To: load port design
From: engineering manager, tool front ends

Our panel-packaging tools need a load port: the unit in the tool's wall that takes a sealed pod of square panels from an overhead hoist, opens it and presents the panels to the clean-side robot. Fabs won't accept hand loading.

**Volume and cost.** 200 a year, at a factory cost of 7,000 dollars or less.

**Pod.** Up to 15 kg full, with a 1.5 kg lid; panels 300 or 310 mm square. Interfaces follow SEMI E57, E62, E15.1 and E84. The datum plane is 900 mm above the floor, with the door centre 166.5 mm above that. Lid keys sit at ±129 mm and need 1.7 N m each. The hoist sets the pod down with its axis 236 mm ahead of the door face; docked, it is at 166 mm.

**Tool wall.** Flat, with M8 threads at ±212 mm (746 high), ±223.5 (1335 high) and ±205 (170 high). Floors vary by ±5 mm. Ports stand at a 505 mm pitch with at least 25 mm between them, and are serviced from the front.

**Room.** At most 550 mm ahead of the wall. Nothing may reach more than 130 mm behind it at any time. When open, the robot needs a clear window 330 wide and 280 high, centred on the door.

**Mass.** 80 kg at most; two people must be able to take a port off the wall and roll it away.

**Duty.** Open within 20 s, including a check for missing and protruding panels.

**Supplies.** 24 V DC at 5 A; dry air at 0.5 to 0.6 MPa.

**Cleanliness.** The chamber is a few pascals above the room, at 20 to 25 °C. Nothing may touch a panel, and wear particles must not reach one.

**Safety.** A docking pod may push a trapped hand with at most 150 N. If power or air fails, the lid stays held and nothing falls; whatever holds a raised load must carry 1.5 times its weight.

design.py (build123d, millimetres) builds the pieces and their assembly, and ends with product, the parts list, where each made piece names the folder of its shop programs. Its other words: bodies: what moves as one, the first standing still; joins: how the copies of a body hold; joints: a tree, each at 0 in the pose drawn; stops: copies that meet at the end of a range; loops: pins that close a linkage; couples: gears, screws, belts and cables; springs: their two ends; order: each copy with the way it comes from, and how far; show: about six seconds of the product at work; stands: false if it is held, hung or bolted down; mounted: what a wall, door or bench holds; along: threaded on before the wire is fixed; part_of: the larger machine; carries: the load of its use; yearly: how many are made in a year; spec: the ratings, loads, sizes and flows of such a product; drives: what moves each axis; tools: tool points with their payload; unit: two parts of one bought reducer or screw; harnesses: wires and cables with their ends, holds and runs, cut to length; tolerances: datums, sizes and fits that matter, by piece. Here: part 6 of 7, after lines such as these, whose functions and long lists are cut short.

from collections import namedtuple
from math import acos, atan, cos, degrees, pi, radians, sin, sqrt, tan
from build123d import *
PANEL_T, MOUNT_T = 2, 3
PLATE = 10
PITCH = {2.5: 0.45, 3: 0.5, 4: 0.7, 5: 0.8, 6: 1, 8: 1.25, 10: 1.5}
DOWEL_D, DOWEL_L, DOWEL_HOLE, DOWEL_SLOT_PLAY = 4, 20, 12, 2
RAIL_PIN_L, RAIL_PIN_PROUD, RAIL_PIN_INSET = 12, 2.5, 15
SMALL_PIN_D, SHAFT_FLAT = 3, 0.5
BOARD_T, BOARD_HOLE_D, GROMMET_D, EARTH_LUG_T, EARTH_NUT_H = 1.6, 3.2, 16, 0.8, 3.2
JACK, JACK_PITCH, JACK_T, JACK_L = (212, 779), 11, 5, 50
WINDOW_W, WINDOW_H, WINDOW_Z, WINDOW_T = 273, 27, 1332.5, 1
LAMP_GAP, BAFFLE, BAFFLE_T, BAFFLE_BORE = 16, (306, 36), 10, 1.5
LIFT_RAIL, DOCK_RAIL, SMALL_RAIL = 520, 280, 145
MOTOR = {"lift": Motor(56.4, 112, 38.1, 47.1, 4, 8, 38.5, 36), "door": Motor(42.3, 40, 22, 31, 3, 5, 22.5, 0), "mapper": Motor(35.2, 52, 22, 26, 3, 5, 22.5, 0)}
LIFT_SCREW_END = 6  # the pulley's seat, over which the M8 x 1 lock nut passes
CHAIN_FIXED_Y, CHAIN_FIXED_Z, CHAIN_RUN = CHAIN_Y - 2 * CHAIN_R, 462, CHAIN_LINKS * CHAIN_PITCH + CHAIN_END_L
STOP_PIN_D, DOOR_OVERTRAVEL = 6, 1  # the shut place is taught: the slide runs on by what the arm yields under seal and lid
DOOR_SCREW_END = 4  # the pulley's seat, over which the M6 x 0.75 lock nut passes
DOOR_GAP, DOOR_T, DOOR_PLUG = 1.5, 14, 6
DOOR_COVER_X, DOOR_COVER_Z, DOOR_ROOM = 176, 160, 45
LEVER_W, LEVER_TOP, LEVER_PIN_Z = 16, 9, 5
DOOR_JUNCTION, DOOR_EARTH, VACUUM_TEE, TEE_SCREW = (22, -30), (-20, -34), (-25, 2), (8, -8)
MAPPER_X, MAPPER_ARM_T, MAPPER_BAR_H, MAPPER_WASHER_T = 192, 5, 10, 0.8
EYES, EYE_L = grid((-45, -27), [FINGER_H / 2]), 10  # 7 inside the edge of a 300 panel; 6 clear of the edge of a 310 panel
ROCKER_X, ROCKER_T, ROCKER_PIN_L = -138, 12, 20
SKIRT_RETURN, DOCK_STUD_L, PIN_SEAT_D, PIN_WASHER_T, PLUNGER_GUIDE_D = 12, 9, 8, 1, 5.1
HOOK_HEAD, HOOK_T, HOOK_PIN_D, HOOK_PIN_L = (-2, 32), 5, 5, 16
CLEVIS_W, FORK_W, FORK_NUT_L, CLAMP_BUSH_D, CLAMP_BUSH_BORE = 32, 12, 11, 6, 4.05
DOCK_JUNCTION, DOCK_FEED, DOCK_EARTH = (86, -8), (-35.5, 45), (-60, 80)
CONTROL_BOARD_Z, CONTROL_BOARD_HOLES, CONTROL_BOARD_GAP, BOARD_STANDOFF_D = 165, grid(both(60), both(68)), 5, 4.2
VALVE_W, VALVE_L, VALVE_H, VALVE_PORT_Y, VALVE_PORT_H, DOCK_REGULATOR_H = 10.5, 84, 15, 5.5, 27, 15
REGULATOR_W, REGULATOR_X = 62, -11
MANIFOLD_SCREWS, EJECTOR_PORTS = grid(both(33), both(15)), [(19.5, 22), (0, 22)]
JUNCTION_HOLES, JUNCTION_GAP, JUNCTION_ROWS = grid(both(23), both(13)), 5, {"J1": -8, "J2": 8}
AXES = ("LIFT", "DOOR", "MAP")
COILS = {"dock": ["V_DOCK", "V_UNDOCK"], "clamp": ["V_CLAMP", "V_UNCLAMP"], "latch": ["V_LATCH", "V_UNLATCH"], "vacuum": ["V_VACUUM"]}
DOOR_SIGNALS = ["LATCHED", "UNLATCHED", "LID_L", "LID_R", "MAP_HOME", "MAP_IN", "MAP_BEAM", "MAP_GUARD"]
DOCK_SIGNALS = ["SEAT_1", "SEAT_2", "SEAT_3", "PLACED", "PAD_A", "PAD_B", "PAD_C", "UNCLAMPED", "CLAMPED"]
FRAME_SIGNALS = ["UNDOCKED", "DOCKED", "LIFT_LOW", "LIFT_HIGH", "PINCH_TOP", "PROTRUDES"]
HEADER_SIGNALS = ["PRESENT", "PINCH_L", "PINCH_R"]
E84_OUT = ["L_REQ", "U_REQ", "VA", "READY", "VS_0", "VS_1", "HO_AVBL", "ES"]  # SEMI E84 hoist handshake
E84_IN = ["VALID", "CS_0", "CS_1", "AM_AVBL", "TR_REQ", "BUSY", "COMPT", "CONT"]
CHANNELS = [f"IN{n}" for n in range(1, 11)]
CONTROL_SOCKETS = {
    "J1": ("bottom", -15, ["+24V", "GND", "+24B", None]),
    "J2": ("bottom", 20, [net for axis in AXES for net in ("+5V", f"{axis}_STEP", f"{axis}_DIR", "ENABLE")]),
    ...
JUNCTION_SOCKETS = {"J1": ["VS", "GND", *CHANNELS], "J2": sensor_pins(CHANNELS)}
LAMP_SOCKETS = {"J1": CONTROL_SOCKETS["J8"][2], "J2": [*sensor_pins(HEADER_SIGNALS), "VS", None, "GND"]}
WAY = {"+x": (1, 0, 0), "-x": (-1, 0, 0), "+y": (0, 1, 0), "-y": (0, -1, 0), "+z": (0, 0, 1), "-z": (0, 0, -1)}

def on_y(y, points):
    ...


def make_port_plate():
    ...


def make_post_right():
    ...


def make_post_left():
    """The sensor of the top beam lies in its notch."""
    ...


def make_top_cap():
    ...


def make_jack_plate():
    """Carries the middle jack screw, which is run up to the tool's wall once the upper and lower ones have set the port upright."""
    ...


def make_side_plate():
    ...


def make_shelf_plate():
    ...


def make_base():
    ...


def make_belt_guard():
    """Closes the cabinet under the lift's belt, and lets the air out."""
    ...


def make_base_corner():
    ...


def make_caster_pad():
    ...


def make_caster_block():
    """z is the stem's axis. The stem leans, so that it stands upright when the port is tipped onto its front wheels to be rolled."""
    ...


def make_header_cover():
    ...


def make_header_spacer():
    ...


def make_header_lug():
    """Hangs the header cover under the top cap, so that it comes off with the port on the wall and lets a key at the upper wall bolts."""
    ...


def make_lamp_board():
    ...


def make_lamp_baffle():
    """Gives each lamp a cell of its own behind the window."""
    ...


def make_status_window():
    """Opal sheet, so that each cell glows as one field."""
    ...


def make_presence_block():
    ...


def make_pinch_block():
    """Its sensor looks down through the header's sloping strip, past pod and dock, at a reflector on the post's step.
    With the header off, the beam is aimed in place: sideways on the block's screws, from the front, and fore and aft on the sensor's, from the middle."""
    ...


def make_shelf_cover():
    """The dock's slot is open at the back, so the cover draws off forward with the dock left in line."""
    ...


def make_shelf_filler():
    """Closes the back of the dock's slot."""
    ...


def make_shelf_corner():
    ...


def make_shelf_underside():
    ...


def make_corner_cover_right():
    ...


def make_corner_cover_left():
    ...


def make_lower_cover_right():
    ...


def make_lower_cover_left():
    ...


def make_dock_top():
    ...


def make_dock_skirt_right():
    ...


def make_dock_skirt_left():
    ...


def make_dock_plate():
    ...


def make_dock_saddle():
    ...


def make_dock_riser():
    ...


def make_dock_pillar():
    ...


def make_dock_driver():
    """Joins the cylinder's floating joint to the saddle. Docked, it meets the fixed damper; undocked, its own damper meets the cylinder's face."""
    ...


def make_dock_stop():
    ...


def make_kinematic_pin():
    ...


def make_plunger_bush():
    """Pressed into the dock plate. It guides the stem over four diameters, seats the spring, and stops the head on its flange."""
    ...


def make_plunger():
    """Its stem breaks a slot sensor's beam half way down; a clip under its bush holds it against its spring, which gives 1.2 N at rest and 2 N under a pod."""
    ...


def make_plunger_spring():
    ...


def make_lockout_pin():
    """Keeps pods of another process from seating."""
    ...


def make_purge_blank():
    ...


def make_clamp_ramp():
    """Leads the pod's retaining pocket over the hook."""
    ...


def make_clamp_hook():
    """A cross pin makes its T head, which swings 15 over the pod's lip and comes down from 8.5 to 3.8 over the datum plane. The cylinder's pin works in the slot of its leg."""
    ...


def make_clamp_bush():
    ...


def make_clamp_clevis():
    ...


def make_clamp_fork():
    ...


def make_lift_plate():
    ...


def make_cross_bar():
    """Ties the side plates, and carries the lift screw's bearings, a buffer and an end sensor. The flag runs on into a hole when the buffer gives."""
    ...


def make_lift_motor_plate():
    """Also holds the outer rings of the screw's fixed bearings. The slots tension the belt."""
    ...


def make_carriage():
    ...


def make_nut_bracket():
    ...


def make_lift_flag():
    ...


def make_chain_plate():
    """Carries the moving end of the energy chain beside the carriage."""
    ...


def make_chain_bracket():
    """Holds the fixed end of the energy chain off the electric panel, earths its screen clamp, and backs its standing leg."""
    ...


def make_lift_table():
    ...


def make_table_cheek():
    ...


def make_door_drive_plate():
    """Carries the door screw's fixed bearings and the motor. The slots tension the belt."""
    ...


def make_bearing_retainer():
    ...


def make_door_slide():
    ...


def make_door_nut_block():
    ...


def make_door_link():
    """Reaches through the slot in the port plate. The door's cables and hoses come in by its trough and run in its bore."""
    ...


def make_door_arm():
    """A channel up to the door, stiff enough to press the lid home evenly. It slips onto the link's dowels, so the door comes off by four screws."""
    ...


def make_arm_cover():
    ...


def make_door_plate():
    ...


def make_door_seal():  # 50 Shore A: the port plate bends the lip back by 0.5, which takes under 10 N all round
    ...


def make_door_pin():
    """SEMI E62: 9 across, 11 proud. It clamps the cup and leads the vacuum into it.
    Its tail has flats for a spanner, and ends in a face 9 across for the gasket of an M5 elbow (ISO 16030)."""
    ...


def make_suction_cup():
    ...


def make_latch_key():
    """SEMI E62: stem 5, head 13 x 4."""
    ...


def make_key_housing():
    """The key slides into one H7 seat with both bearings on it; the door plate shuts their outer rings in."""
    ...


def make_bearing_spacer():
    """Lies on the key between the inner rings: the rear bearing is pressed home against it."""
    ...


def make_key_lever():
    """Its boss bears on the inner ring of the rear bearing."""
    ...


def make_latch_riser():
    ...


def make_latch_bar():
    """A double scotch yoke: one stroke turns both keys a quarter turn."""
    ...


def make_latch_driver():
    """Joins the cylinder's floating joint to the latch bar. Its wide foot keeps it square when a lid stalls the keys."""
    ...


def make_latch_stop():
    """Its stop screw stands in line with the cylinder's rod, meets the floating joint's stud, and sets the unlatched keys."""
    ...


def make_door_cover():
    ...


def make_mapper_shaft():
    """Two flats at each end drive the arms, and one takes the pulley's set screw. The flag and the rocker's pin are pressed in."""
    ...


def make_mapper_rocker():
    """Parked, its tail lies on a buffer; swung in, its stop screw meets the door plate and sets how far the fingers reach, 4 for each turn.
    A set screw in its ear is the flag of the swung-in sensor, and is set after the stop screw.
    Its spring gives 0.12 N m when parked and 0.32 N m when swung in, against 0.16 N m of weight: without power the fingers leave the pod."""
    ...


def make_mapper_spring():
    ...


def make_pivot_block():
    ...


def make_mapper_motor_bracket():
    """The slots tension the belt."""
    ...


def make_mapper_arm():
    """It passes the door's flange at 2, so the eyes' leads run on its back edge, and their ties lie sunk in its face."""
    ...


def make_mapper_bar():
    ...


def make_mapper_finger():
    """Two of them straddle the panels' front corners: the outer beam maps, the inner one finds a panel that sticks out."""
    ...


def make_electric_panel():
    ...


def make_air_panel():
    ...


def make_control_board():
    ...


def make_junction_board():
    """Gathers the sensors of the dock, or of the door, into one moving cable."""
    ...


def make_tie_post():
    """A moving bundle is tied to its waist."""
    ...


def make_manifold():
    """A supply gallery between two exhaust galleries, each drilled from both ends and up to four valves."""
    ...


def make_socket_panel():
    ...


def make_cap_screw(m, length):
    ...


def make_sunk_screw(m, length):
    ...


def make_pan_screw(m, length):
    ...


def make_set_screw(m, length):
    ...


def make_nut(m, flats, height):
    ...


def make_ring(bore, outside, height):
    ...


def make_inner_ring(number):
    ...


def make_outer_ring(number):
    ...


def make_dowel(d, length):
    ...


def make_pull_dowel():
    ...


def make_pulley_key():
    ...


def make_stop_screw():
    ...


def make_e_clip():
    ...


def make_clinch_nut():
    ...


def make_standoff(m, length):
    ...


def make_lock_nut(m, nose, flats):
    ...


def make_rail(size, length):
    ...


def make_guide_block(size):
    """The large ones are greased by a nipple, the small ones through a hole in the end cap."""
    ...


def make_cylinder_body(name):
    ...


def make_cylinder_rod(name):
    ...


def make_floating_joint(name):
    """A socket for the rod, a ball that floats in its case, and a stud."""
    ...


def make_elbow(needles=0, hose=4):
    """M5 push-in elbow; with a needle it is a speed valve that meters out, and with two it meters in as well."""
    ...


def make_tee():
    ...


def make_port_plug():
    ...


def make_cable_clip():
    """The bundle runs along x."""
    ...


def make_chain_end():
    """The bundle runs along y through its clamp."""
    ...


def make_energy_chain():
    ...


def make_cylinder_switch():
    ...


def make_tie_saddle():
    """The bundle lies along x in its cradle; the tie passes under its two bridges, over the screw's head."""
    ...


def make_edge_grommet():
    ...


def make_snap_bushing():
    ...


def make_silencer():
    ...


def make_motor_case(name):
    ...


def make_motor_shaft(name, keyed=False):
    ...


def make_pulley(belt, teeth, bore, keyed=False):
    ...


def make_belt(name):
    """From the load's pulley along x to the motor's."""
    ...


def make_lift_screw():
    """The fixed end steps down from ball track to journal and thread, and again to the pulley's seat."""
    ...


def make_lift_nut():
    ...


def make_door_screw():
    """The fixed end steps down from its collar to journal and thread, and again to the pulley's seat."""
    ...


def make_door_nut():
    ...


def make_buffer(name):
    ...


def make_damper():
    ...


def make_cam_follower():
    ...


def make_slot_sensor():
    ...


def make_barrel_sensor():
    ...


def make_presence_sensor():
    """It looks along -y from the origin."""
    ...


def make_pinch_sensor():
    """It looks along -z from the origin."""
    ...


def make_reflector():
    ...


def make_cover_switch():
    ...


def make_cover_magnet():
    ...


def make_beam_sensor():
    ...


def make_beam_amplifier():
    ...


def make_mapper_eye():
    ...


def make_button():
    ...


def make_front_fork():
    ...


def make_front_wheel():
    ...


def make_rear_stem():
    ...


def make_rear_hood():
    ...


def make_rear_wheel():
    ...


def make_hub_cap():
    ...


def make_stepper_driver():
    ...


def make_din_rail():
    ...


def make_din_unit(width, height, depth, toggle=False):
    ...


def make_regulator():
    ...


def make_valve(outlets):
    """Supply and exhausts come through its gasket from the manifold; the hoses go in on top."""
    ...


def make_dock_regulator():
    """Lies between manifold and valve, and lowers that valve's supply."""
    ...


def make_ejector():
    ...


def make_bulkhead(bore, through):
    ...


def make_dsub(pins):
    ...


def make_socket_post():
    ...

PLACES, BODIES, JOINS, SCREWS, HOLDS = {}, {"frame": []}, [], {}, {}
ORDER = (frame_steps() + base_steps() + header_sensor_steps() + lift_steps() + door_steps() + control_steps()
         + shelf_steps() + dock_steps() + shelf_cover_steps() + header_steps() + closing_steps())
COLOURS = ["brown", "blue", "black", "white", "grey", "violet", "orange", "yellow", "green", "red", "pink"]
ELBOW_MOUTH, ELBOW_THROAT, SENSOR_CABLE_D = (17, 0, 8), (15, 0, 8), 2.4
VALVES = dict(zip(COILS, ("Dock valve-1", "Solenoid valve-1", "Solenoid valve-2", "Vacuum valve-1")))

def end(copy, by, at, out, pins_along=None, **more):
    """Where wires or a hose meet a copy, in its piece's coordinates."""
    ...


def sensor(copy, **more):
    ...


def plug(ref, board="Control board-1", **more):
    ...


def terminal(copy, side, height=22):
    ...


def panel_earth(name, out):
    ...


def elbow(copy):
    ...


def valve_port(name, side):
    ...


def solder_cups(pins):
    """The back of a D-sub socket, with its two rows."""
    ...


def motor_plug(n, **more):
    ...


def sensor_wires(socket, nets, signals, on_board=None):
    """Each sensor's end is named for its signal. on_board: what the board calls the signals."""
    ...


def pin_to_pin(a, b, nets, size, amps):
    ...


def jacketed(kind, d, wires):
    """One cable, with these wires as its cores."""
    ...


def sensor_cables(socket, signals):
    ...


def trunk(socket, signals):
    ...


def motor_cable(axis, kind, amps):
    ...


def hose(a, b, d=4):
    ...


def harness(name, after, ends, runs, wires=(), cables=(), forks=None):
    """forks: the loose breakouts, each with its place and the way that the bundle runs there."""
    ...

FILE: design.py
PINS = {ref: nets for ref, (_, _, nets) in CONTROL_SOCKETS.items()}
E84_PINS = {**dict(zip(E84_OUT, range(1, 9))), **dict(zip(E84_IN, range(14, 22))), "E84_COM": 25, "VS": 23, "GND": 24}
PANELS_IN, ON_BENCH, SOCKETS_IN, SHELF_IN, DOCK_IN = "@air panel", "Nut M4-9", "@sockets", "Damper nut-1", "@saddle"

HARNESSES = [
    harness("Supply", SOCKETS_IN,
            {"inlet": end("Power inlet-1", "lead", (0, 0, -16), "-z"), "earth": end("Nut M4-9", "ring M4", (0, 0, EARTH_NUT_H), "+x", "+z", after=ON_BENCH),
             "breaker": terminal("Circuit breaker-1", -1), "coil": terminal("Stop relay-1", -1), "return": terminal("Terminal-2", -1),
             "panel earth": panel_earth("supply", "+x"), "left cover": sensor("Cover switch-1"), "right cover": sensor("Cover switch-2")},
            [["inlet", 36, "inlet fork", 140, "supply 1", 98, "supply 2", 93, "supply 3", 110, (148, -255, 175), "supply 4"],
             ["inlet fork", 121, (-40, -62, 166), (-27, -35, 170), (-27, -6, 182), "earth"],
             ["supply 4", 51, "breaker"], ["supply 4", 36, "coil"], ["supply 4", 65, "return"], ["supply 4", 52, "panel earth"],
             ["supply 2", 85, "left switch", 125, (-70, -335, 163), "left cover"], ["supply 3", 85, "right switch", 125, (70, -335, 163), "right cover"]],
            [["24V_IN", "inlet.1", "breaker.1", "AWG18 brown", 4], ["GND", "inlet.3", "return.1", "AWG18 blue", 4], ["PE", "inlet.5", "earth.1", "AWG18 green-yellow"],
             ["PE", "earth.1", "panel earth.1", "AWG18 green-yellow"],
             ["STOP+", "inlet.2", "left cover.1", "AWG22 white", 0.1], ["LEFT_ON", "left cover.2", "right cover.1", "AWG22 violet", 0.1],
             ["COVERS_ON", "right cover.2", "coil.1", "AWG22 grey", 0.1], ["STOP-", "inlet.4", "coil.2", "AWG22 black", 0.1]],
            forks={"inlet fork": ((-58, -45, 163), "+y")}),
    harness("Relay feed", PANELS_IN, {"breaker": terminal("Circuit breaker-1", 1, 40), "contact": terminal("Stop relay-1", 1, 40)},
            [["breaker", 39, (123, -289, 348), "contact"]], [["+24V", "breaker.1", "contact.1", "AWG18 brown", 3.3]]),
    harness("Relay output", PANELS_IN, {"contact": terminal("Stop relay-1", -1, 40), "block": terminal("Terminal-1", -1, 18)},
            [["contact", 60, (130, -260, 236), "block"]], [["+24M", "contact.1", "block.1", "AWG18 red", 3]]),
    harness("Panel power", PANELS_IN,
            {"breaker": terminal("Circuit breaker-1", 1), "plus": terminal("Terminal-1", 1, 14), "return": terminal("Terminal-2", 1, 14), "contact": terminal("Stop relay-1", 1), "J1": plug("J1"),
             **{axis: end(f"Stepper driver-{n}", "pluggable 3.81 2", (0, -35, 30), "-y", "+x") for n, axis in enumerate(AXES, 1)}},
            [["breaker", 31, "front", 20, "rail", 20, "rear", 115, (154, -234, 385), "feed", 90, "J1"], ["front", 50, "LIFT"], ["front", 40, (138, -297, 366), "DOOR"],
             ["rear", 39, (138, -260, 364), "MAP"], ["rear", 48, (150, -240, 342), "plus"], ["rear", 43, "return"], ["front", 37, (143, -292, 352), "contact"]],
            [["+24V", "breaker.1", "J1.1", "AWG20 brown", 0.8], ["GND", "return.4", "J1.2", "AWG20 blue", 1.15], ["+24B", "contact.1", "J1.3", "AWG20 orange", 0.35],
             *[[net, f"{source}.{n}", f"{axis}.{pin}", f"AWG20 {colour}", amps] for n, (axis, amps) in enumerate(zip(AXES, (1.8, 0.6, 0.6)), 1)
               for pin, (net, source, colour) in enumerate((("+24M", "plus", "red"), ("GND", "return", "blue")), 1)]],
            forks={"front": ((150, -285, 357), "+y"), "rear": ((150, -249, 357), "+y")}),
    harness("Driver signals", PANELS_IN,
            {"J2": plug("J2"), **{axis: end(f"Stepper driver-{n}", "JST PH 4", (0, 35, 14), "+y", "+x", keyed="label") for n, axis in enumerate(AXES, 1)}},
            [["J2", 32, "fork"], *[{"via": ["fork", length, axis], "cover": "twisted"} for axis, length in zip(AXES, (65, 55, 65))]],
            [[net, f"J2.{k + 1}", f"{AXES[k // 4]}.{k % 4 + 1}", f"AWG26 {COLOURS[k % 4]}", 0.03] for k, net in enumerate(PINS["J2"])],
            forks={"fork": ((151, -288, 515), "+z")}),
    harness("Lift motor", PANELS_IN,
            {"lift driver": motor_plug(1), "J3": plug("J3", out=WAY["-z"]), **{name: end("Lift motor case-1", "lead", (12, MOTOR["lift"].side / 2, z), "+y") for name, z in (("lift motor", -68), ("brake", -100))}},
            [["lift driver", 140, (84, -325, 406), (125, -338, 382), "brake fork", 25, "lane 2", 95, "lane 3", 125, (142, -337, 168), "motor 1", 149, "motor 2", 140, (-115, -318, 153), "motor 3", 105, (-126, -218, 172), "fork", 59, "lift motor"],
             ["J3", 85, "lane 1", 135, "brake fork"], ["fork", 100, (-120, -198, 272), "brake"]],
            cables=[motor_cable("lift", "4x0.5 cable", 2.8), jacketed("2x0.14 cable", 3, pin_to_pin("J3", "brake", PINS["J3"], "AWG26", 0.25))],
            forks={"brake fork": ((152.5, -338, 352), "+z"), "fork": ((-120, -206, 215), "+z")}),
    harness("Host", SOCKETS_IN,
            {"J9": plug("J9", out=WAY["+y"]), "J10": plug("J10"), "J11": plug("J11"), "ethernet": end("Host inlet-1", "lead", (0, 0, -16), "-z"),
             "serial": solder_cups(9), "hoist": solder_cups(25)},
            [["J11", 135, (150, -148, 605), "join"], ["J10", 105, (156, -152, 585), "join"], ["J9", 90, (148, -150, 568), "join", 24, "host 1"],
             {"via": ["host 1", 137, "host 2", 137, "host 3", 145, (135, -136, 185), "fork"], "cover": "ties"},
             ["fork", 78, "ethernet"], ["fork", 95, "serial"], ["fork", 135, (30, -50, 164), "hoist"]],
            cables=[jacketed("3x0.08 screened cable", 3.2, [[net, f"J10.{k + 1}", f"serial.{pin}", COLOURS[k], 0.01] for k, (net, pin) in enumerate((("TXD", 2), ("RXD", 3), ("GND", 5)))]),
                    jacketed("20x0.08 cable", 6, [[net, f"J11.{k + 1}", f"hoist.{E84_PINS[net]}", COLOURS[k % len(COLOURS)], 0.1] for k, net in enumerate(PINS["J11"]) if net]),
                    {"kind": "Cat5e cable", "d": 5, "from": "J9", "to": "ethernet"}],
            forks={"join": ((150.5, -139, 536), "+z"), "fork": ((88, -85, 164), "+y")}),
    harness("Air supply", SOCKETS_IN, {"inlet": end("Air inlet-1", "fitting", (0, 0, -16), "-z", after=ON_BENCH), "filter": end("Filter regulator-1", "fitting", (REGULATOR_W / 2, 0, 25), "+x")},
            [["inlet", 296, (-88, -140, 164), (-112, -194, 172), (-148, -201, 208), "air 1", 100, (-148, -208, 305), "filter"]], cables=[hose("inlet", "filter", 6)]),
    harness("Manifold supply", PANELS_IN, {"regulator": end("Filter regulator-1", "fitting", (-REGULATOR_W / 2, 0, 25), "-x"), "manifold": elbow("Supply elbow-1")},
            [["regulator", 105, (-146, -324, 338), "air 2", 148, "air 3", 65, "manifold"]], cables=[hose("regulator", "manifold", 6)]),
    harness("Ejector supply", PANELS_IN, {"valve": valve_port("vacuum", -1), "ejector": end("Vacuum ejector-1", "fitting", (*EJECTOR_PORTS[0], 19), "+z")},
            [["valve", 130, (-88, -247, 582), "ejector"]], cables=[hose("valve", "ejector")]),
    harness("Dock hoses", SHELF_IN, {"A": valve_port("dock", -1), "B": valve_port("dock", 1), "back": elbow("Dock speed valve-1"), "forward": elbow("Dock speed valve-2")},
            [["A", 130, (-74, -296, 634), "fork"], ["B", 110, (-80, -298, 645), "fork"], ["fork", 145, (-100, -345, 755), (-112, -372, 782), "dock hoses"],
             ["dock hoses", 66, "back"], ["dock hoses", 58, "forward"]],
            cables=[hose("A", "forward"), hose("B", "back")], forks={"fork": ((-86, -322, 715), "+z")}),
    harness("Valves", SHELF_IN,
            {"J6": plug("J6"), "VACUUM": sensor("Vacuum ejector-1"), "PRESSURE": sensor("Filter regulator-1"),
             **{name: end(copy, f"JST PH {len(COILS[name]) + 1}", (0, VALVE_L / 2, VALVE_H / 2), "+y", "+x", keyed="label") for name, copy in VALVES.items()}},
            [["J6", 128, (135, -279, 760), "valves 1", 148, "valves 2", 103, (-108, -279, 748), "fork"], *[["fork", 48, valve] for valve in VALVES],
             ["fork", 62, (-138, -254, 702), (-151, -240, 704), "valves", 128, "switches 1", 149, "switches 2", 145, (-135, -215, 340), "PRESSURE"], ["switches 1", 45, "VACUUM"]],
            [[net, f"J6.{PINS['J6'].index(coils[0]) + k}", f"{name}.{k + 1}", f"AWG26 {('red', 'black', 'white')[k]}", 0.02] for name, coils in COILS.items() for k, net in enumerate(("VM", *coils))],
            sensor_cables("J6", ["VACUUM", "PRESSURE"]), forks={"fork": ((-126, -268, 704), "+z")}),
    harness("Lift loop", SHELF_IN,
            {"J4": plug("J4"), "door driver": motor_plug(2, exit=WAY["-z"]), "mapper driver": motor_plug(3, exit=WAY["-z"]), "A": valve_port("latch", -1), "B": valve_port("latch", 1),
             "ejector": end("Vacuum ejector-1", "fitting", (*EJECTOR_PORTS[1], 19), "+z"), "DOOR_BACK": sensor("Slot sensor-2"), "DOOR_SHUT": sensor("Slot sensor-3", after="Lift flag-1"),
             "door motor": end("Door motor case-1", "JST XH 4", (MOTOR["door"].side / 2, 0, -33), "+x", "+y"),
             "mapper motor": end("Mapper motor case-1", "JST XH 4", (4, -11, -MOTOR["mapper"].length), "-z", "+x"),
             "junction": plug("J1", "Junction board-1"), "latch": elbow("Speed valve-1"), "unlatch": elbow("Speed valve-2"), "tee": end("Vacuum tee-1", "fitting", (0, -16, 4.5), "-y"),
             "panel earth": panel_earth("door", "-y"), "door earth": end("Door plate-1", "ring M4", *on_y(DOOR_T, [DOOR_EARTH]), "-z", "+y")},
            [["A", 95, (-84, -260, 630), "valve fork"], ["B", 80, (-88, -260, 642), "valve fork"], ["ejector", 200, (-80, -267, 565), (-66, -264, 630), "valve fork"],
             {"via": ["valve fork", 125, (-72, -256, 755), "hoses 1", 120, "hoses 2", 148, (110, -245, 745), "hoses 3", 90, "hoses 4", 90, "chain feed"], "cover": "ties"},
             ["J4", 75, "chain feed", 165, (112, -234, 425), (112, -216, 404), "loop"], ["door driver", 175, (108, -250, 380), "loop"], ["mapper driver", 140, (108, -233, 388), "loop"],
             ["panel earth", 120, (138, -202, 385), "loop"],
             {"via": ["loop", CHAIN_RUN, "carriage"], "chain": True}, ["carriage", 115, (93, -115, 610), "cheek top"],
             {"via": ["cheek top", 255, (72, -138, 720), (38, -174, 762), (3, -209, 730), "link"], "cover": "braid"},
             {"via": ["link", 360, (0, -200, 672), (0, -150, 663), (0, 0, 662), (0, 30, 666), (0, 43, 692), "arm 1", 137, "arm 2", 115, (0, 50, 944), "arm 3"], "cover": "ties"},
             ["carriage", 130, (100, -115, 612), (76, -150, 614), "cheek", 105, (76, -228, 630), "door motor"],
             ["cheek top", 115, (76, -120, 690), (72, -92, 713), "slide sensors"], ["slide sensors", 105, (10, -88, 724), (-19, -84, 724), (-20, -81, 709), "DOOR_BACK"],
             ["slide sensors", 60, (32, -80, 715), (32, -65, 715), (22, -62, 708), "DOOR_SHUT"],
             ["arm 3", 70, (4, 54, 1020), "junction"], ["arm 3", 69, (-14, 41, 1015), "mapper motor"], ["arm 3", 80, "tee"], ["arm 3", 60, "door earth"],
             ["arm 3", 110, (-16, 44, 1030), "latch feed", 62, (-82, 24, 1058), "latch 1", 150, (-80, 22, 1145), (-48, 22, 1182), "latch 2"], ["latch 2", 75, "latch"], ["latch 2", 150, (78, 48, 1194), "unlatch"]],
            [["PE", "panel earth.1", "door earth.1", "AWG20 flex green-yellow"]],
            [trunk("J4", DOOR_SIGNALS), motor_cable("door", "4x0.14 screened chain cable", 1.5), motor_cable("mapper", "4x0.14 screened chain cable", 1.5),
             *[jacketed("3x0.08 chain cable", SENSOR_CABLE_D, [[net, f"J4.{PINS['J4'].index(net, 12) + 1}", f"{signal}.{pin}", colour, 0.02]
                                                               for pin, (net, colour) in enumerate((("VS", "brown"), (signal, "black"), ("GND", "blue")), 1)])
               for signal in ("DOOR_SHUT", "DOOR_BACK")],
             hose("A", "unlatch"), hose("B", "latch"), hose("ejector", "tee")],
            {"valve fork": ((-76, -258, 680), "+z")}),
    harness("Upper cup", "@door", {"tee": end("Vacuum tee-1", "fitting", (16, 0, 4.5), "+x"), "pin": elbow("Elbow-1")},
            [["tee", 127, (-68, 22, 1071), (-78, 33, 1092), (-73, 37, 1125), "pin"]], cables=[hose("tee", "pin")]),
    harness("Lower cup", "@door", {"tee": end("Vacuum tee-1", "fitting", (-16, 0, 4.5), "-x"), "pin": elbow("Elbow-2")},
            [["tee", 45, "lower cup", 116, (66, 29, 1040), "pin"]], cables=[hose("tee", "pin")]),
    harness("Door sensors", "@door",
            {"J2": plug("J2", "Junction board-1"), **dict(zip(DOOR_SIGNALS, map(sensor, ("Cylinder switch-1", "Cylinder switch-2", "Barrel sensor-1", "Barrel sensor-2", "Slot sensor-5", "Slot sensor-6", "Beam amplifier-1"))))},
            [["J2", 37, (30, 41, 1046), "fork"], ["fork", 60, (82, 30, 1052), "door 1"], ["door 1", 105, (98, 19, 1094), (150, 19, 1101), "LATCHED"], ["door 1", 55, (102, 22, 1100), "UNLATCHED"],
             ["fork", 65, (64, 38, 1036), (60, 22, 1018), "MAP_BEAM"], ["fork", 105, (80, 36, 1025), (87, 28, 990), "door 2"], ["door 2", 55, "MAP_HOME"],
             ["door 2", 90, (100, 19, 950), (132, 19, 940), (144, 27, 927), "LID_R"],
             ["J2", 72, (8, 38, 1046), (-12, 28, 1044), "left fork", 72, (-43, 19, 1022), (-44, 18, 1000), "door 3", 95, (-60, 21, 926), "door 4", 80, (-140, 22, 912), (-150, 31, 916), "LID_L"],
             ["left fork", 72, (-60, 18, 1034), "door 5", 66, (-122, 19, 1046), (-138, 17, 1047), "MAP_IN"]],
            [*sensor_wires("J2", JUNCTION_SOCKETS["J2"], DOOR_SIGNALS[:-1], CHANNELS), ["IN8>MAP_GUARD", "J2.23", "MAP_BEAM.4", "AWG28 white", 0.02]],
            forks={"fork": ((52, 42, 1046), "+x"), "left fork": ((-32, 21, 1036), "+x")}),
    harness("Mapper eyes", "@door",
            {"amplifier": end("Beam amplifier-1", "JST SH 8", (35, 0, 6), "+x", "+y"), **{f"eye {n}": end(f"Mapper eye-{n}", "lead", (0, 0, EYE_L), "+z") for n in range(1, 5)}},
            [["eye 1", 70, (-178, 26, 1264), (-168, 47, 1264), (-156, 56, 1255), "bar 1"], ["eye 2", 55, (-176, 40, 1262), (-158, 50, 1261), "bar 1"],
             ["bar 1", 146, "bar 2", 146, "bar 3", 37, (166, 67, 1254), "fork"], ["eye 3", 60, (180, 32, 1261), "fork"], ["eye 4", 45, (180, 42, 1258), "fork"],
             ["fork", 46, (191, 67, 1249), (194.5, 65.5, 1238), "mapper arm 1", 116, "mapper arm 2", 116, "mapper arm 3", 115, (189, 45, 963), (184, 30, 966), (183, 22, 995), "eyes", 15, "amplifier"]],
            [[f"EYE{n}{pole}", f"amplifier.{2 * n - 2 + pin}", f"eye {n}.{pin}", f"AWG30 flex {colour}", 0.02] for n in range(1, 5) for pin, (pole, colour) in enumerate((("+", "red"), ("-", "black")), 1)],
            forks={"fork": ((178, 67, 1252), "+x")}),
    harness("Dock loop", DOCK_IN,
            {"J5": plug("J5"), "junction": plug("J1", "Junction board-2", exit=WAY["+y"]), "A": valve_port("clamp", -1), "B": valve_port("clamp", 1), "release": elbow("Speed valve-3"), "clamp": elbow("Speed valve-4"),
             "panel earth": panel_earth("dock", "+y"), "dock earth": end("Dock plate-1", "ring M4", (*DOCK_EARTH, -PLATE), "-y", "-z")},
            [["J5", 128, (135, -309, 760), "dock 1", 148, "dock 2", 128, (-122, -332, 770), (-146, -328, 745), "join", 19, "dock bow"],
             ["A", 95, (-90, -275, 630), "fork"], ["B", 80, (-96, -276, 645), "fork"], ["fork", 110, (-122, -328, 716), (-145, -324, 730), "join"],
             {"via": ["dock bow", 255, (-135, -205, 712), (-65, -170, 712), "riser"], "cover": "braid"},
             ["riser", 150, (-35, -190, 840), (-30, -168, 865), "trunk 1", 76, (48, -157, 858), "trunk 2", 54, "junction"], ["riser", 105, (-31, -193, 838), "release"],
             ["riser", 148, (-37, -195, 842), (-48, -218, 864), "clamp hose", 80, (-41, -294, 860), "clamp"],
             ["panel earth", 165, (148, -332, 725), (132, -314, 762), "dock 1"], ["riser", 165, (-37, -192, 845), (-52, -205, 874), "dock earth"]],
            [["PE", "panel earth.1", "dock earth.1", "AWG20 flex green-yellow"]], [trunk("J5", DOCK_SIGNALS), hose("A", "clamp"), hose("B", "release")], {"fork": ((-104, -296, 682), "+z"), "join": ((-154, -304, 733), "+y")}),
    harness("Dock sensors", DOCK_IN,
            {"J2": plug("J2", "Junction board-2"), **dict(zip(DOCK_SIGNALS, map(sensor, [*[f"Slot sensor-{n}" for n in range(7, 14)], "Cylinder switch-5", "Cylinder switch-6"])))},
            [["J2", 90, (86, -266, 876), (84, -300, 864), "saddle 1", 50, "fork", 60, "saddle 2", 115, (-92, -290, 857), "saddle 3", 70, (-87, -200, 858), "SEAT_1"],
             ["J2", 110, (104, -250, 874), (119, -215, 862), (119, -186, 853), "SEAT_2"], ["saddle 1", 60, (44, -325, 855), (44, -348, 852), "PAD_B"],
             ["saddle 1", 85, (26, -290, 854), "UNCLAMPED"], ["saddle 1", 85, (28, -288, 860), "CLAMPED"], ["fork", 32, (1, -320, 854), "SEAT_3"],
             ["fork", 65, (-24, -315, 856), (-29, -324, 853), "PLACED"], ["fork", 70, (-2, -324, 859), (-6, -346, 853), "PAD_A"], ["saddle 2", 27, (-56, -316, 854), "PAD_C"]],
            sensor_wires("J2", JUNCTION_SOCKETS["J2"], DOCK_SIGNALS, CHANNELS), forks={"fork": ((14, -308, 858), "+x")}),
    harness("Frame sensors", SHELF_IN,
            {"J7": plug("J7", fitted_in_place=True), "button": end("Access button-1", "JST PH 2", (0, 0, -28), "-z", "+x"),
             **dict(zip(FRAME_SIGNALS, map(sensor, ("Cylinder switch-3", "Cylinder switch-4", "Slot sensor-1", "Slot sensor-4", "Pinch sensor-3", "Protrusion sensor-1"))))},
            [["J7", 45, "sensors", 60, "fork"], ["fork", 65, (142, -255, 810), "shelf 1", 115, "shelf 2", 105, (150, -425, 803), (120, -440, 802), (128, -458, 800), "button"],
             ["shelf 2", 120, (125, -428, 803), "shelf 3", 60, (28, -436, 802), "UNDOCKED"], ["shelf 3", 115, (34, -415, 806), (27, -370, 807), "DOCKED"],
             ["fork", 70, (142, -218, 810), "shelf 4", 150, (152, -75, 803), "shelf 5", 135, "shelf 6", 110, "shelf 7"],
             ["shelf 7", 662, (-140, -30, 802), (-158, -8, 804), (-175, -7, 819), (-205, -7, 819), (-219, -7, 835), (-219, -7, 1070), (-219, -7, 1298), (-210, -7, 1314),
              "top beam", 105, (-200, -17, 1345), (-200, -26, 1330), (-202, -26, 1298), (-212, -26, 1289), "PINCH_TOP"],
             ["shelf 5", 105, (108, -42, 802), (125, -16, 800), (125, -4, 800), (125, 7, 800), "sill", 70, (96, 14, 858), "PROTRUDES"],
             ["sensors", 125, (157, -215, 768), "lift sensors", 90, (146, -98, 750), (130, -73, 741), "LIFT_HIGH"],
             ["lift sensors", 120, (150, -108, 745), (150, -75, 715), "low 1", 142, "low 2", 142, "low 3", 142, "low 4", 125, (142, -57, 212), (98, -57, 208), (91, -66, 208), "LIFT_LOW"]],
            cables=[*sensor_cables("J7", FRAME_SIGNALS), jacketed("2x0.08 cable", SENSOR_CABLE_D, [["BUTTON", "J7.23", "button.1", "white", 0.01], ["GND", "J7.24", "button.2", "blue", 0.01]])],
            forks={"fork": ((134, -237, 796), "+z")}),
    harness("Header feed", PANELS_IN, {"J8": plug("J8"), "lamps": plug("J1", "Lamp board-1", fitted_in_place=True)},
            [{"via": ["J8", 140, (155, -120, 688), "header up", 115, (156, -75, 780), "header back", 640, (158, -8, 802), (175, -7, 819), (205, -7, 819), (219, -7, 835), (219, -7, 1070),
                      (219, -7, 1298), (210, -7, 1314), "header feed"], "cover": "braid"}, ["header feed", 85, "lamps"]],
            pin_to_pin("J8", "lamps", PINS["J8"], "AWG26", 0.1)),
    harness("Header sensors", PANELS_IN,
            {"J2": plug("J2", "Lamp board-1"), "emitter": sensor("Protrusion sensor-2"), **dict(zip(HEADER_SIGNALS, map(sensor, ("Presence sensor-1", "Pinch sensor-1", "Pinch sensor-2"))))},
            [["J2", 28, "fork", 45, (-174, -9, 1329), "header 1", 45, (-198, -3, 1294), "PINCH_L"], ["fork", 135, (-166, -9, 1320), (-150, -8, 1310), "header 2", 55, "PRESENT"],
             ["header 2", 125, (0, -6, 1317), "header 3", 115, "header 4", 50, (198, -3, 1296), "PINCH_R"], ["header 3", 75, (80, -9, 1298), (82, -2, 1296), (82, 7, 1296), (92, 14, 1296), "emitter"]],
            [*sensor_wires("J2", LAMP_SOCKETS["J2"], HEADER_SIGNALS), ["VS", "J2.10", "emitter.1", "AWG28 brown", 0.02], ["GND", "J2.12", "emitter.3", "AWG28 blue", 0.02]],
            forks={"fork": ((-154, -10, WINDOW_Z), "+x")}),
]


def copies(name, piece):
    return [at * piece for at in PLACES[name]]


if __name__ == "__main__":
    assembly = Compound(children=[
        *copies("Port plate", make_port_plate()),  # Port plate
        *copies("Post right", make_post_right()),  # Post right
        *copies("Post left", make_post_left()),  # Post left
        *copies("Top cap", make_top_cap()),  # Top cap
        *copies("Jack plate", make_jack_plate()),  # Jack plate
        *copies("Socket panel", make_socket_panel()),  # Socket panel
        *copies("Side plate", make_side_plate()),  # Side plate
        *copies("Base", make_base()),  # Base
        *copies("Base corner", make_base_corner()),  # Base corner
        *copies("Caster pad", make_caster_pad()),  # Caster pad
        *copies("Caster block", make_caster_block()),  # Caster block
        *copies("Presence block", make_presence_block()),  # Presence block
        *copies("Pinch block", make_pinch_block()),  # Pinch block
        *copies("Lamp board", make_lamp_board()),  # Lamp board
        *copies("Lamp baffle", make_lamp_baffle()),  # Lamp baffle
        *copies("Status window", make_status_window()),  # Status window
        *copies("Header cover", make_header_cover()),  # Header cover
        *copies("Header spacer", make_header_spacer()),  # Header spacer
        *copies("Header lug", make_header_lug()),  # Header lug
        *copies("Lift plate", make_lift_plate()),  # Lift plate
        *copies("Cross bar", make_cross_bar()),  # Cross bar
        *copies("Carriage", make_carriage()),  # Carriage
        *copies("Lift table", make_lift_table()),  # Lift table
        *copies("Table cheek", make_table_cheek()),  # Table cheek
        *copies("Door slide", make_door_slide()),  # Door slide
        *copies("Door link", make_door_link()),  # Door link
        *copies("Door nut block", make_door_nut_block()),  # Door nut block
        *copies("Door drive plate", make_door_drive_plate()),  # Door drive plate
        *copies("Bearing retainer", make_bearing_retainer()),  # Bearing retainer
        *copies("Lift flag", make_lift_flag()),  # Lift flag
        *copies("Chain plate", make_chain_plate()),  # Chain plate
        *copies("Chain bracket", make_chain_bracket()),  # Chain bracket
        *copies("Nut bracket", make_nut_bracket()),  # Nut bracket
        *copies("Lift motor plate", make_lift_motor_plate()),  # Lift motor plate
        *copies("Door plate", make_door_plate()),  # Door plate
        *copies("Door seal", make_door_seal()),  # Door seal
        *copies("Suction cup", make_suction_cup()),  # Suction cup
        *copies("Door pin", make_door_pin()),  # Door pin
        *copies("Latch riser", make_latch_riser()),  # Latch riser
        *copies("Key housing", make_key_housing()),  # Key housing
        *copies("Bearing spacer", make_bearing_spacer()),  # Bearing spacer
        *copies("Latch key", make_latch_key()),  # Latch key
        *copies("Key lever", make_key_lever()),  # Key lever
        *copies("Latch driver", make_latch_driver()),  # Latch driver
        *copies("Latch bar", make_latch_bar()),  # Latch bar
        *copies("Latch stop", make_latch_stop()),  # Latch stop
        *copies("Door arm", make_door_arm()),  # Door arm
        *copies("Mapper motor bracket", make_mapper_motor_bracket()),  # Mapper motor bracket
        *copies("Mapper shaft", make_mapper_shaft()),  # Mapper shaft
        *copies("Pivot block", make_pivot_block()),  # Pivot block
        *copies("Mapper arm", make_mapper_arm()),  # Mapper arm
        *copies("Mapper bar", make_mapper_bar()),  # Mapper bar
        *copies("Mapper finger", make_mapper_finger()),  # Mapper finger
        *copies("Mapper rocker", make_mapper_rocker()),  # Mapper rocker
        *copies("Mapper spring", make_mapper_spring()),  # Mapper spring
        *copies("Electric panel", make_electric_panel()),  # Electric panel
        *copies("Control board", make_control_board()),  # Control board
        *copies("Junction board", make_junction_board()),  # Junction board
        *copies("Tie post", make_tie_post()),  # Tie post
        *copies("Air panel", make_air_panel()),  # Air panel
        *copies("Manifold", make_manifold()),  # Manifold
        *copies("Shelf plate", make_shelf_plate()),  # Shelf plate
        *copies("Dock stop", make_dock_stop()),  # Dock stop
        *copies("Shelf cover", make_shelf_cover()),  # Shelf cover
        *copies("Shelf corner", make_shelf_corner()),  # Shelf corner
        *copies("Shelf underside", make_shelf_underside()),  # Shelf underside
        *copies("Shelf filler", make_shelf_filler()),  # Shelf filler
        *copies("Corner cover right", make_corner_cover_right()),  # Corner cover right
        *copies("Corner cover left", make_corner_cover_left()),  # Corner cover left
        *copies("Dock driver", make_dock_driver()),  # Dock driver
        *copies("Dock riser", make_dock_riser()),  # Dock riser
        *copies("Dock saddle", make_dock_saddle()),  # Dock saddle
        *copies("Dock pillar", make_dock_pillar()),  # Dock pillar
        *copies("Clamp clevis", make_clamp_clevis()),  # Clamp clevis
        *copies("Clamp fork", make_clamp_fork()),  # Clamp fork
        *copies("Clamp hook", make_clamp_hook()),  # Clamp hook
        *copies("Clamp bush", make_clamp_bush()),  # Clamp bush
        *copies("Dock plate", make_dock_plate()),  # Dock plate
        *copies("Kinematic pin", make_kinematic_pin()),  # Kinematic pin
        *copies("Lockout pin", make_lockout_pin()),  # Lockout pin
        *copies("Purge blank", make_purge_blank()),  # Purge blank
        *copies("Clamp ramp", make_clamp_ramp()),  # Clamp ramp
        *copies("Plunger bush", make_plunger_bush()),  # Plunger bush
        *copies("Plunger spring", make_plunger_spring()),  # Plunger spring
        *copies("Plunger", make_plunger()),  # Plunger
        *copies("Dock top", make_dock_top()),  # Dock top
        *copies("Dock skirt right", make_dock_skirt_right()),  # Dock skirt right
        *copies("Dock skirt left", make_dock_skirt_left()),  # Dock skirt left
        *copies("Door cover", make_door_cover()),  # Door cover
        *copies("Arm cover", make_arm_cover()),  # Arm cover
        *copies("Belt guard", make_belt_guard()),  # Belt guard
        *copies("Lower cover right", make_lower_cover_right()),  # Lower cover right
        *copies("Lower cover left", make_lower_cover_left()),  # Lower cover left
        *copies("Jack screw", make_set_screw(5, JACK_L)),  # Jack screw
        *copies("Thin nut M5", make_nut(5, 8, 2.5)),  # Thin nut M5
        *copies("Power inlet", make_bulkhead(9, False)),  # Power inlet
        *copies("Host inlet", make_bulkhead(9, False)),  # Host inlet
        *copies("Air inlet", make_bulkhead(6, True)),  # Air inlet
        *copies("Thin nut M12", make_nut(12, 18, 6)),  # Thin nut M12
        *copies("Socket 9 way", make_dsub(9)),  # Socket 9 way
        *copies("Socket 25 way", make_dsub(25)),  # Socket 25 way
        *copies("Socket post", make_socket_post()),  # Socket post
        *copies("Nut M3", make_nut(3, 5.5, 2.4)),  # Nut M3
        *copies("Nut M4", make_nut(4, 7, 3.2)),  # Nut M4
        *copies("Front caster fork", make_front_fork()),  # Front caster fork
        *copies("Front caster wheel", make_front_wheel()),  # Front caster wheel
        *copies("Rear caster stem", make_rear_stem()),  # Rear caster stem
        *copies("Rear caster hood", make_rear_hood()),  # Rear caster hood
        *copies("Rear caster wheel", make_rear_wheel()),  # Rear caster wheel
        *copies("Rear caster cap", make_hub_cap()),  # Rear caster cap
        *copies("Caster nut", make_nut(10, 16, 8.4)),  # Caster nut
        *copies("Presence sensor", make_presence_sensor()),  # Presence sensor
        *copies("Pinch sensor", make_pinch_sensor()),  # Pinch sensor
        *copies("Reflector", make_reflector()),  # Reflector
        *copies("Cover switch", make_cover_switch()),  # Cover switch
        *copies("Cover magnet", make_cover_magnet()),  # Cover magnet
        *copies("Barrel sensor", make_barrel_sensor()),  # Barrel sensor
        *copies("Sensor nut", make_nut(5, 8, 2.5)),  # Sensor nut
        *copies("Lamp spacer", make_ring(3.2, 6, LAMP_GAP)),  # Lamp spacer
        *copies("Lift rail", make_rail(15, LIFT_RAIL)),  # Lift rail
        *copies("Lift guide block", make_guide_block(15)),  # Lift guide block
        *copies("Lift buffer", make_buffer("lift")),  # Lift buffer
        *copies("Slot sensor", make_slot_sensor()),  # Slot sensor
        *copies("Small rail", make_rail(12, SMALL_RAIL)),  # Small rail
        *copies("Small guide block", make_guide_block(12)),  # Small guide block
        *copies("Dowel", make_dowel(DOWEL_D, DOWEL_L)),  # Dowel
        *copies("Pull dowel", make_pull_dowel()),  # Pull dowel
        *copies("Rail pin", make_dowel(DOWEL_D, RAIL_PIN_L)),  # Rail pin
        *copies("Stop pin", make_dowel(STOP_PIN_D, 32)),  # Stop pin
        *copies("Door flag", make_dowel(SMALL_PIN_D, 24)),  # Door flag
        *copies("Door ball screw", make_door_screw()),  # Door ball screw
        *copies("Door ball nut", make_door_nut()),  # Door ball nut
        *copies("Door motor case", make_motor_case("door")),  # Door motor case
        *copies("Door motor shaft", make_motor_shaft("door")),  # Door motor shaft
        *copies("Bearing 626 outer", make_outer_ring(626)),  # Bearing 626 outer
        *copies("Bearing 626 inner", make_inner_ring(626)),  # Bearing 626 inner
        *copies("Door screw lock nut", make_lock_nut(6, 8, 9)),  # Door screw lock nut
        *copies("Door screw pulley", make_pulley("door", 20, DOOR_SCREW_END)),  # Door screw pulley
        *copies("Motor pulley", make_pulley("door", 20, 5)),  # Motor pulley
        *copies("Door belt", make_belt("door")),  # Door belt
        *copies("Lift ball screw", make_lift_screw()),  # Lift ball screw
        *copies("Lift ball nut", make_lift_nut()),  # Lift ball nut

        *copies("Bearing 608 outer", make_outer_ring(608)),  # Bearing 608 outer
        *copies("Bearing 608 inner", make_inner_ring(608)),  # Bearing 608 inner
        *copies("Lift screw lock nut", make_lock_nut(8, 12, 13)),  # Lift screw lock nut
        *copies("Lift motor case", make_motor_case("lift")),  # Lift motor case
        *copies("Lift motor shaft", make_motor_shaft("lift", keyed=True)),  # Lift motor shaft
        *copies("Lift pulley", make_pulley("lift", 24, MOTOR["lift"].shaft, keyed=True)),  # Lift pulley
        *copies("Lift screw pulley", make_pulley("lift", 24, LIFT_SCREW_END, keyed=True)),  # Lift screw pulley
        *copies("Pulley key", make_pulley_key()),  # Pulley key
        *copies("Chain end", make_chain_end()),  # Chain end
        *copies("Energy chain", make_energy_chain()),  # Energy chain
        *copies("Lift belt", make_belt("lift")),  # Lift belt
        *copies("Door pin nut", make_nut(10, 16, 5)),  # Door pin nut
        *copies("Elbow", make_elbow()),  # Elbow
        *copies("Bearing 688 outer", make_outer_ring(688)),  # Bearing 688 outer
        *copies("Bearing 688 inner", make_inner_ring(688)),  # Bearing 688 inner
        *copies("Lever pin", make_dowel(SMALL_PIN_D, LEVER_W)),  # Lever pin
        *copies("Cam follower", make_cam_follower()),  # Cam follower
        *copies("Latch cylinder body", make_cylinder_body("latch")),  # Latch cylinder body
        *copies("Latch cylinder rod", make_cylinder_rod("latch")),  # Latch cylinder rod
        *copies("Thin nut M10", make_nut(10, 16, 5)),  # Thin nut M10
        *copies("Latch floating joint", make_floating_joint("latch")),  # Latch floating joint
        *copies("Speed valve", make_elbow(needles=1)),  # Speed valve
        *copies("Dock speed valve", make_elbow(needles=2)),  # Dock speed valve
        *copies("Beam amplifier", make_beam_amplifier()),  # Beam amplifier
        *copies("Cylinder switch", make_cylinder_switch()),  # Cylinder switch
        *copies("Vacuum tee", make_tee()),  # Vacuum tee
        *copies("Supply elbow", make_elbow(hose=6)),  # Supply elbow
        *copies("Port plug", make_port_plug()),  # Port plug
        *copies("Cable clip", make_cable_clip()),  # Cable clip
        *copies("Tie saddle", make_tie_saddle()),  # Tie saddle
        *copies("Edge grommet", make_edge_grommet()),  # Edge grommet
        *copies("Snap bushing", make_snap_bushing()),  # Snap bushing
        *copies("Board spacer", make_ring(3.2, 6, JUNCTION_GAP)),  # Board spacer
        *copies("Mapper motor case", make_motor_case("mapper")),  # Mapper motor case
        *copies("Mapper motor shaft", make_motor_shaft("mapper")),  # Mapper motor shaft
        *copies("Mapper flag", make_dowel(SMALL_PIN_D, 35)),  # Mapper flag
        *copies("Mapper buffer", make_buffer("mapper")),  # Mapper buffer
        *copies("Mapper stop screw", make_stop_screw()),  # Mapper stop screw
        *copies("Thin nut M3", make_nut(3, 5.5, 1.5)),  # Thin nut M3
        *copies("Thin nut M4", make_nut(4, 7, 2)),  # Thin nut M4
        *copies("Rocker pin", make_dowel(SMALL_PIN_D, ROCKER_PIN_L)),  # Rocker pin
        *copies("Mapper pulley", make_pulley("mapper", 50, 10)),  # Mapper pulley
        *copies("Mapper belt", make_belt("mapper")),  # Mapper belt
        *copies("Mapper washer", make_ring(3.2, 9, MAPPER_WASHER_T)),  # Mapper washer
        *copies("Mapper eye", make_mapper_eye()),  # Mapper eye
        *copies("Door standoff", make_standoff(4, DOOR_ROOM)),  # Door standoff
        *copies("Protrusion sensor", make_beam_sensor()),  # Protrusion sensor
        *copies("Board standoff", make_ring(3, BOARD_STANDOFF_D, MOUNT_T + CONTROL_BOARD_GAP)),  # Board standoff
        *copies("Stepper driver", make_stepper_driver()),  # Stepper driver
        *copies("DIN rail", make_din_rail()),  # DIN rail
        *copies("Circuit breaker", make_din_unit(17.5, 80, 68, toggle=True)),  # Circuit breaker
        *copies("Stop relay", make_din_unit(22.5, 80, 75)),  # Stop relay
        *copies("Terminal", make_din_unit(18.5, 48, 32)),  # Terminal
        *copies("Filter regulator", make_regulator()),  # Filter regulator
        *copies("Vacuum ejector", make_ejector()),  # Vacuum ejector
        *copies("Silencer", make_silencer()),  # Silencer
        *copies("Dock regulator", make_dock_regulator()),  # Dock regulator
        *copies("Dock valve", make_valve(outlets=2)),  # Dock valve
        *copies("Solenoid valve", make_valve(outlets=2)),  # Solenoid valve
        *copies("Vacuum valve", make_valve(outlets=1)),  # Vacuum valve
        *copies("Dock rail", make_rail(15, DOCK_RAIL)),  # Dock rail
        *copies("Dock guide block", make_guide_block(15)),  # Dock guide block
        *copies("Dock cylinder body", make_cylinder_body("dock")),  # Dock cylinder body
        *copies("Dock cylinder rod", make_cylinder_rod("dock")),  # Dock cylinder rod
        *copies("Dock floating joint", make_floating_joint("dock")),  # Dock floating joint
        *copies("Thin nut M6", make_nut(6, 10, 3)),  # Thin nut M6
        *copies("Dock damper", make_damper()),  # Dock damper
        *copies("Damper nut", make_nut(8, 13, 4)),  # Damper nut
        *copies("Cover standoff", make_standoff(4, PLATE)),  # Cover standoff
        *copies("Access button", make_button()),  # Access button
        *copies("Button nut", make_nut(22, 26, 4)),  # Button nut
        *copies("Clamp cylinder body", make_cylinder_body("clamp")),  # Clamp cylinder body
        *copies("Clamp cylinder rod", make_cylinder_rod("clamp")),  # Clamp cylinder rod
        *copies("Fork pin", make_dowel(DOWEL_D, FORK_W)),  # Fork pin
        *copies("Clamp pivot", make_dowel(DOWEL_D, CLEVIS_W)),  # Clamp pivot
        *copies("Hook pin", make_dowel(HOOK_PIN_D, HOOK_PIN_L)),  # Hook pin
        *copies("Pin washer", make_ring(4.3, 12, PIN_WASHER_T)),  # Pin washer
        *copies("Plunger clip", make_e_clip()),  # Plunger clip
        *copies("Clinch nut", make_clinch_nut()),  # Clinch nut
        *copies("Cap screw M2.5x20", make_cap_screw(2.5, 20)),  # Cap screw M2.5x20
        *copies("Cap screw M2.5x35", make_cap_screw(2.5, 35)),  # Cap screw M2.5x35
        *copies("Cap screw M2.5x5", make_cap_screw(2.5, 5)),  # Cap screw M2.5x5
        *copies("Cap screw M3x10", make_cap_screw(3, 10)),  # Cap screw M3x10
        *copies("Cap screw M3x12", make_cap_screw(3, 12)),  # Cap screw M3x12
        *copies("Cap screw M3x14", make_cap_screw(3, 14)),  # Cap screw M3x14
        *copies("Cap screw M3x16", make_cap_screw(3, 16)),  # Cap screw M3x16
        *copies("Cap screw M3x25", make_cap_screw(3, 25)),  # Cap screw M3x25
        *copies("Cap screw M3x30", make_cap_screw(3, 30)),  # Cap screw M3x30
        *copies("Cap screw M3x8", make_cap_screw(3, 8)),  # Cap screw M3x8
        *copies("Cap screw M4x10", make_cap_screw(4, 10)),  # Cap screw M4x10
        *copies("Cap screw M4x12", make_cap_screw(4, 12)),  # Cap screw M4x12
        *copies("Cap screw M4x16", make_cap_screw(4, 16)),  # Cap screw M4x16
        *copies("Cap screw M4x20", make_cap_screw(4, 20)),  # Cap screw M4x20
        *copies("Cap screw M4x25", make_cap_screw(4, 25)),  # Cap screw M4x25
        *copies("Cap screw M4x30", make_cap_screw(4, 30)),  # Cap screw M4x30
        *copies("Cap screw M4x35", make_cap_screw(4, 35)),  # Cap screw M4x35
        *copies("Cap screw M4x40", make_cap_screw(4, 40)),  # Cap screw M4x40
        *copies("Cap screw M4x45", make_cap_screw(4, 45)),  # Cap screw M4x45
        *copies("Cap screw M4x8", make_cap_screw(4, 8)),  # Cap screw M4x8
        *copies("Cap screw M5x10", make_cap_screw(5, 10)),  # Cap screw M5x10
        *copies("Cap screw M5x12", make_cap_screw(5, 12)),  # Cap screw M5x12
        *copies("Cap screw M5x16", make_cap_screw(5, 16)),  # Cap screw M5x16
        *copies("Cap screw M5x20", make_cap_screw(5, 20)),  # Cap screw M5x20
        *copies("Cap screw M5x25", make_cap_screw(5, 25)),  # Cap screw M5x25
        *copies("Cap screw M6x20", make_cap_screw(6, 20)),  # Cap screw M6x20
        *copies("Cap screw M6x40", make_cap_screw(6, 40)),  # Cap screw M6x40
        *copies("Pan screw M3x10", make_pan_screw(3, 10)),  # Pan screw M3x10
        *copies("Pan screw M3x12", make_pan_screw(3, 12)),  # Pan screw M3x12
        *copies("Pan screw M3x16", make_pan_screw(3, 16)),  # Pan screw M3x16
        *copies("Pan screw M3x6", make_pan_screw(3, 6)),  # Pan screw M3x6
        *copies("Pan screw M3x8", make_pan_screw(3, 8)),  # Pan screw M3x8
        *copies("Pan screw M4x10", make_pan_screw(4, 10)),  # Pan screw M4x10
        *copies("Pan screw M4x12", make_pan_screw(4, 12)),  # Pan screw M4x12
        *copies("Pan screw M4x6", make_pan_screw(4, 6)),  # Pan screw M4x6
        *copies("Pan screw M4x8", make_pan_screw(4, 8)),  # Pan screw M4x8
        *copies("Set screw M3x16", make_set_screw(3, 16)),  # Set screw M3x16
        *copies("Set screw M3x5", make_set_screw(3, 5)),  # Set screw M3x5
        *copies("Set screw M5x30", make_set_screw(5, 30)),  # Set screw M5x30
        *copies("Set screw M6x25", make_set_screw(6, 25)),  # Set screw M6x25
        *copies("Sunk screw M3x10", make_sunk_screw(3, 10)),  # Sunk screw M3x10
        *copies("Sunk screw M4x12", make_sunk_screw(4, 12)),  # Sunk screw M4x12
        *copies("Sunk screw M4x16", make_sunk_screw(4, 16)),  # Sunk screw M4x16
        *copies("Sunk screw M5x20", make_sunk_screw(5, 20)),  # Sunk screw M5x20
    ])

# ================================================================ Product
PLATE_ALLOY, SHEET_ALLOY, STAINLESS, TURNED_STAINLESS, STEEL = "aluminium 6061-T6", "aluminium 5052-H32", "stainless steel 304", "stainless steel 303", "mild steel S235"
WHITE, BRIGHT, ANODISED, BLACK = "#e9eaee paint", "stainless steel", "aluminium", "black plastic"


def bought(name, grams, finish, material, *threads):
    return {"bought": name, "grams": grams, "finish": finish, "material": material, **({"threads": list(threads)} if threads else {})}


def thread(male, d, start, way, length, pitch=None):
    return {"male": male, "d": d, "pitch": pitch or PITCH[d], "from": list(start), "to": list(Vector(start) + Vector(WAY.get(way, way)).normalized() * length)}
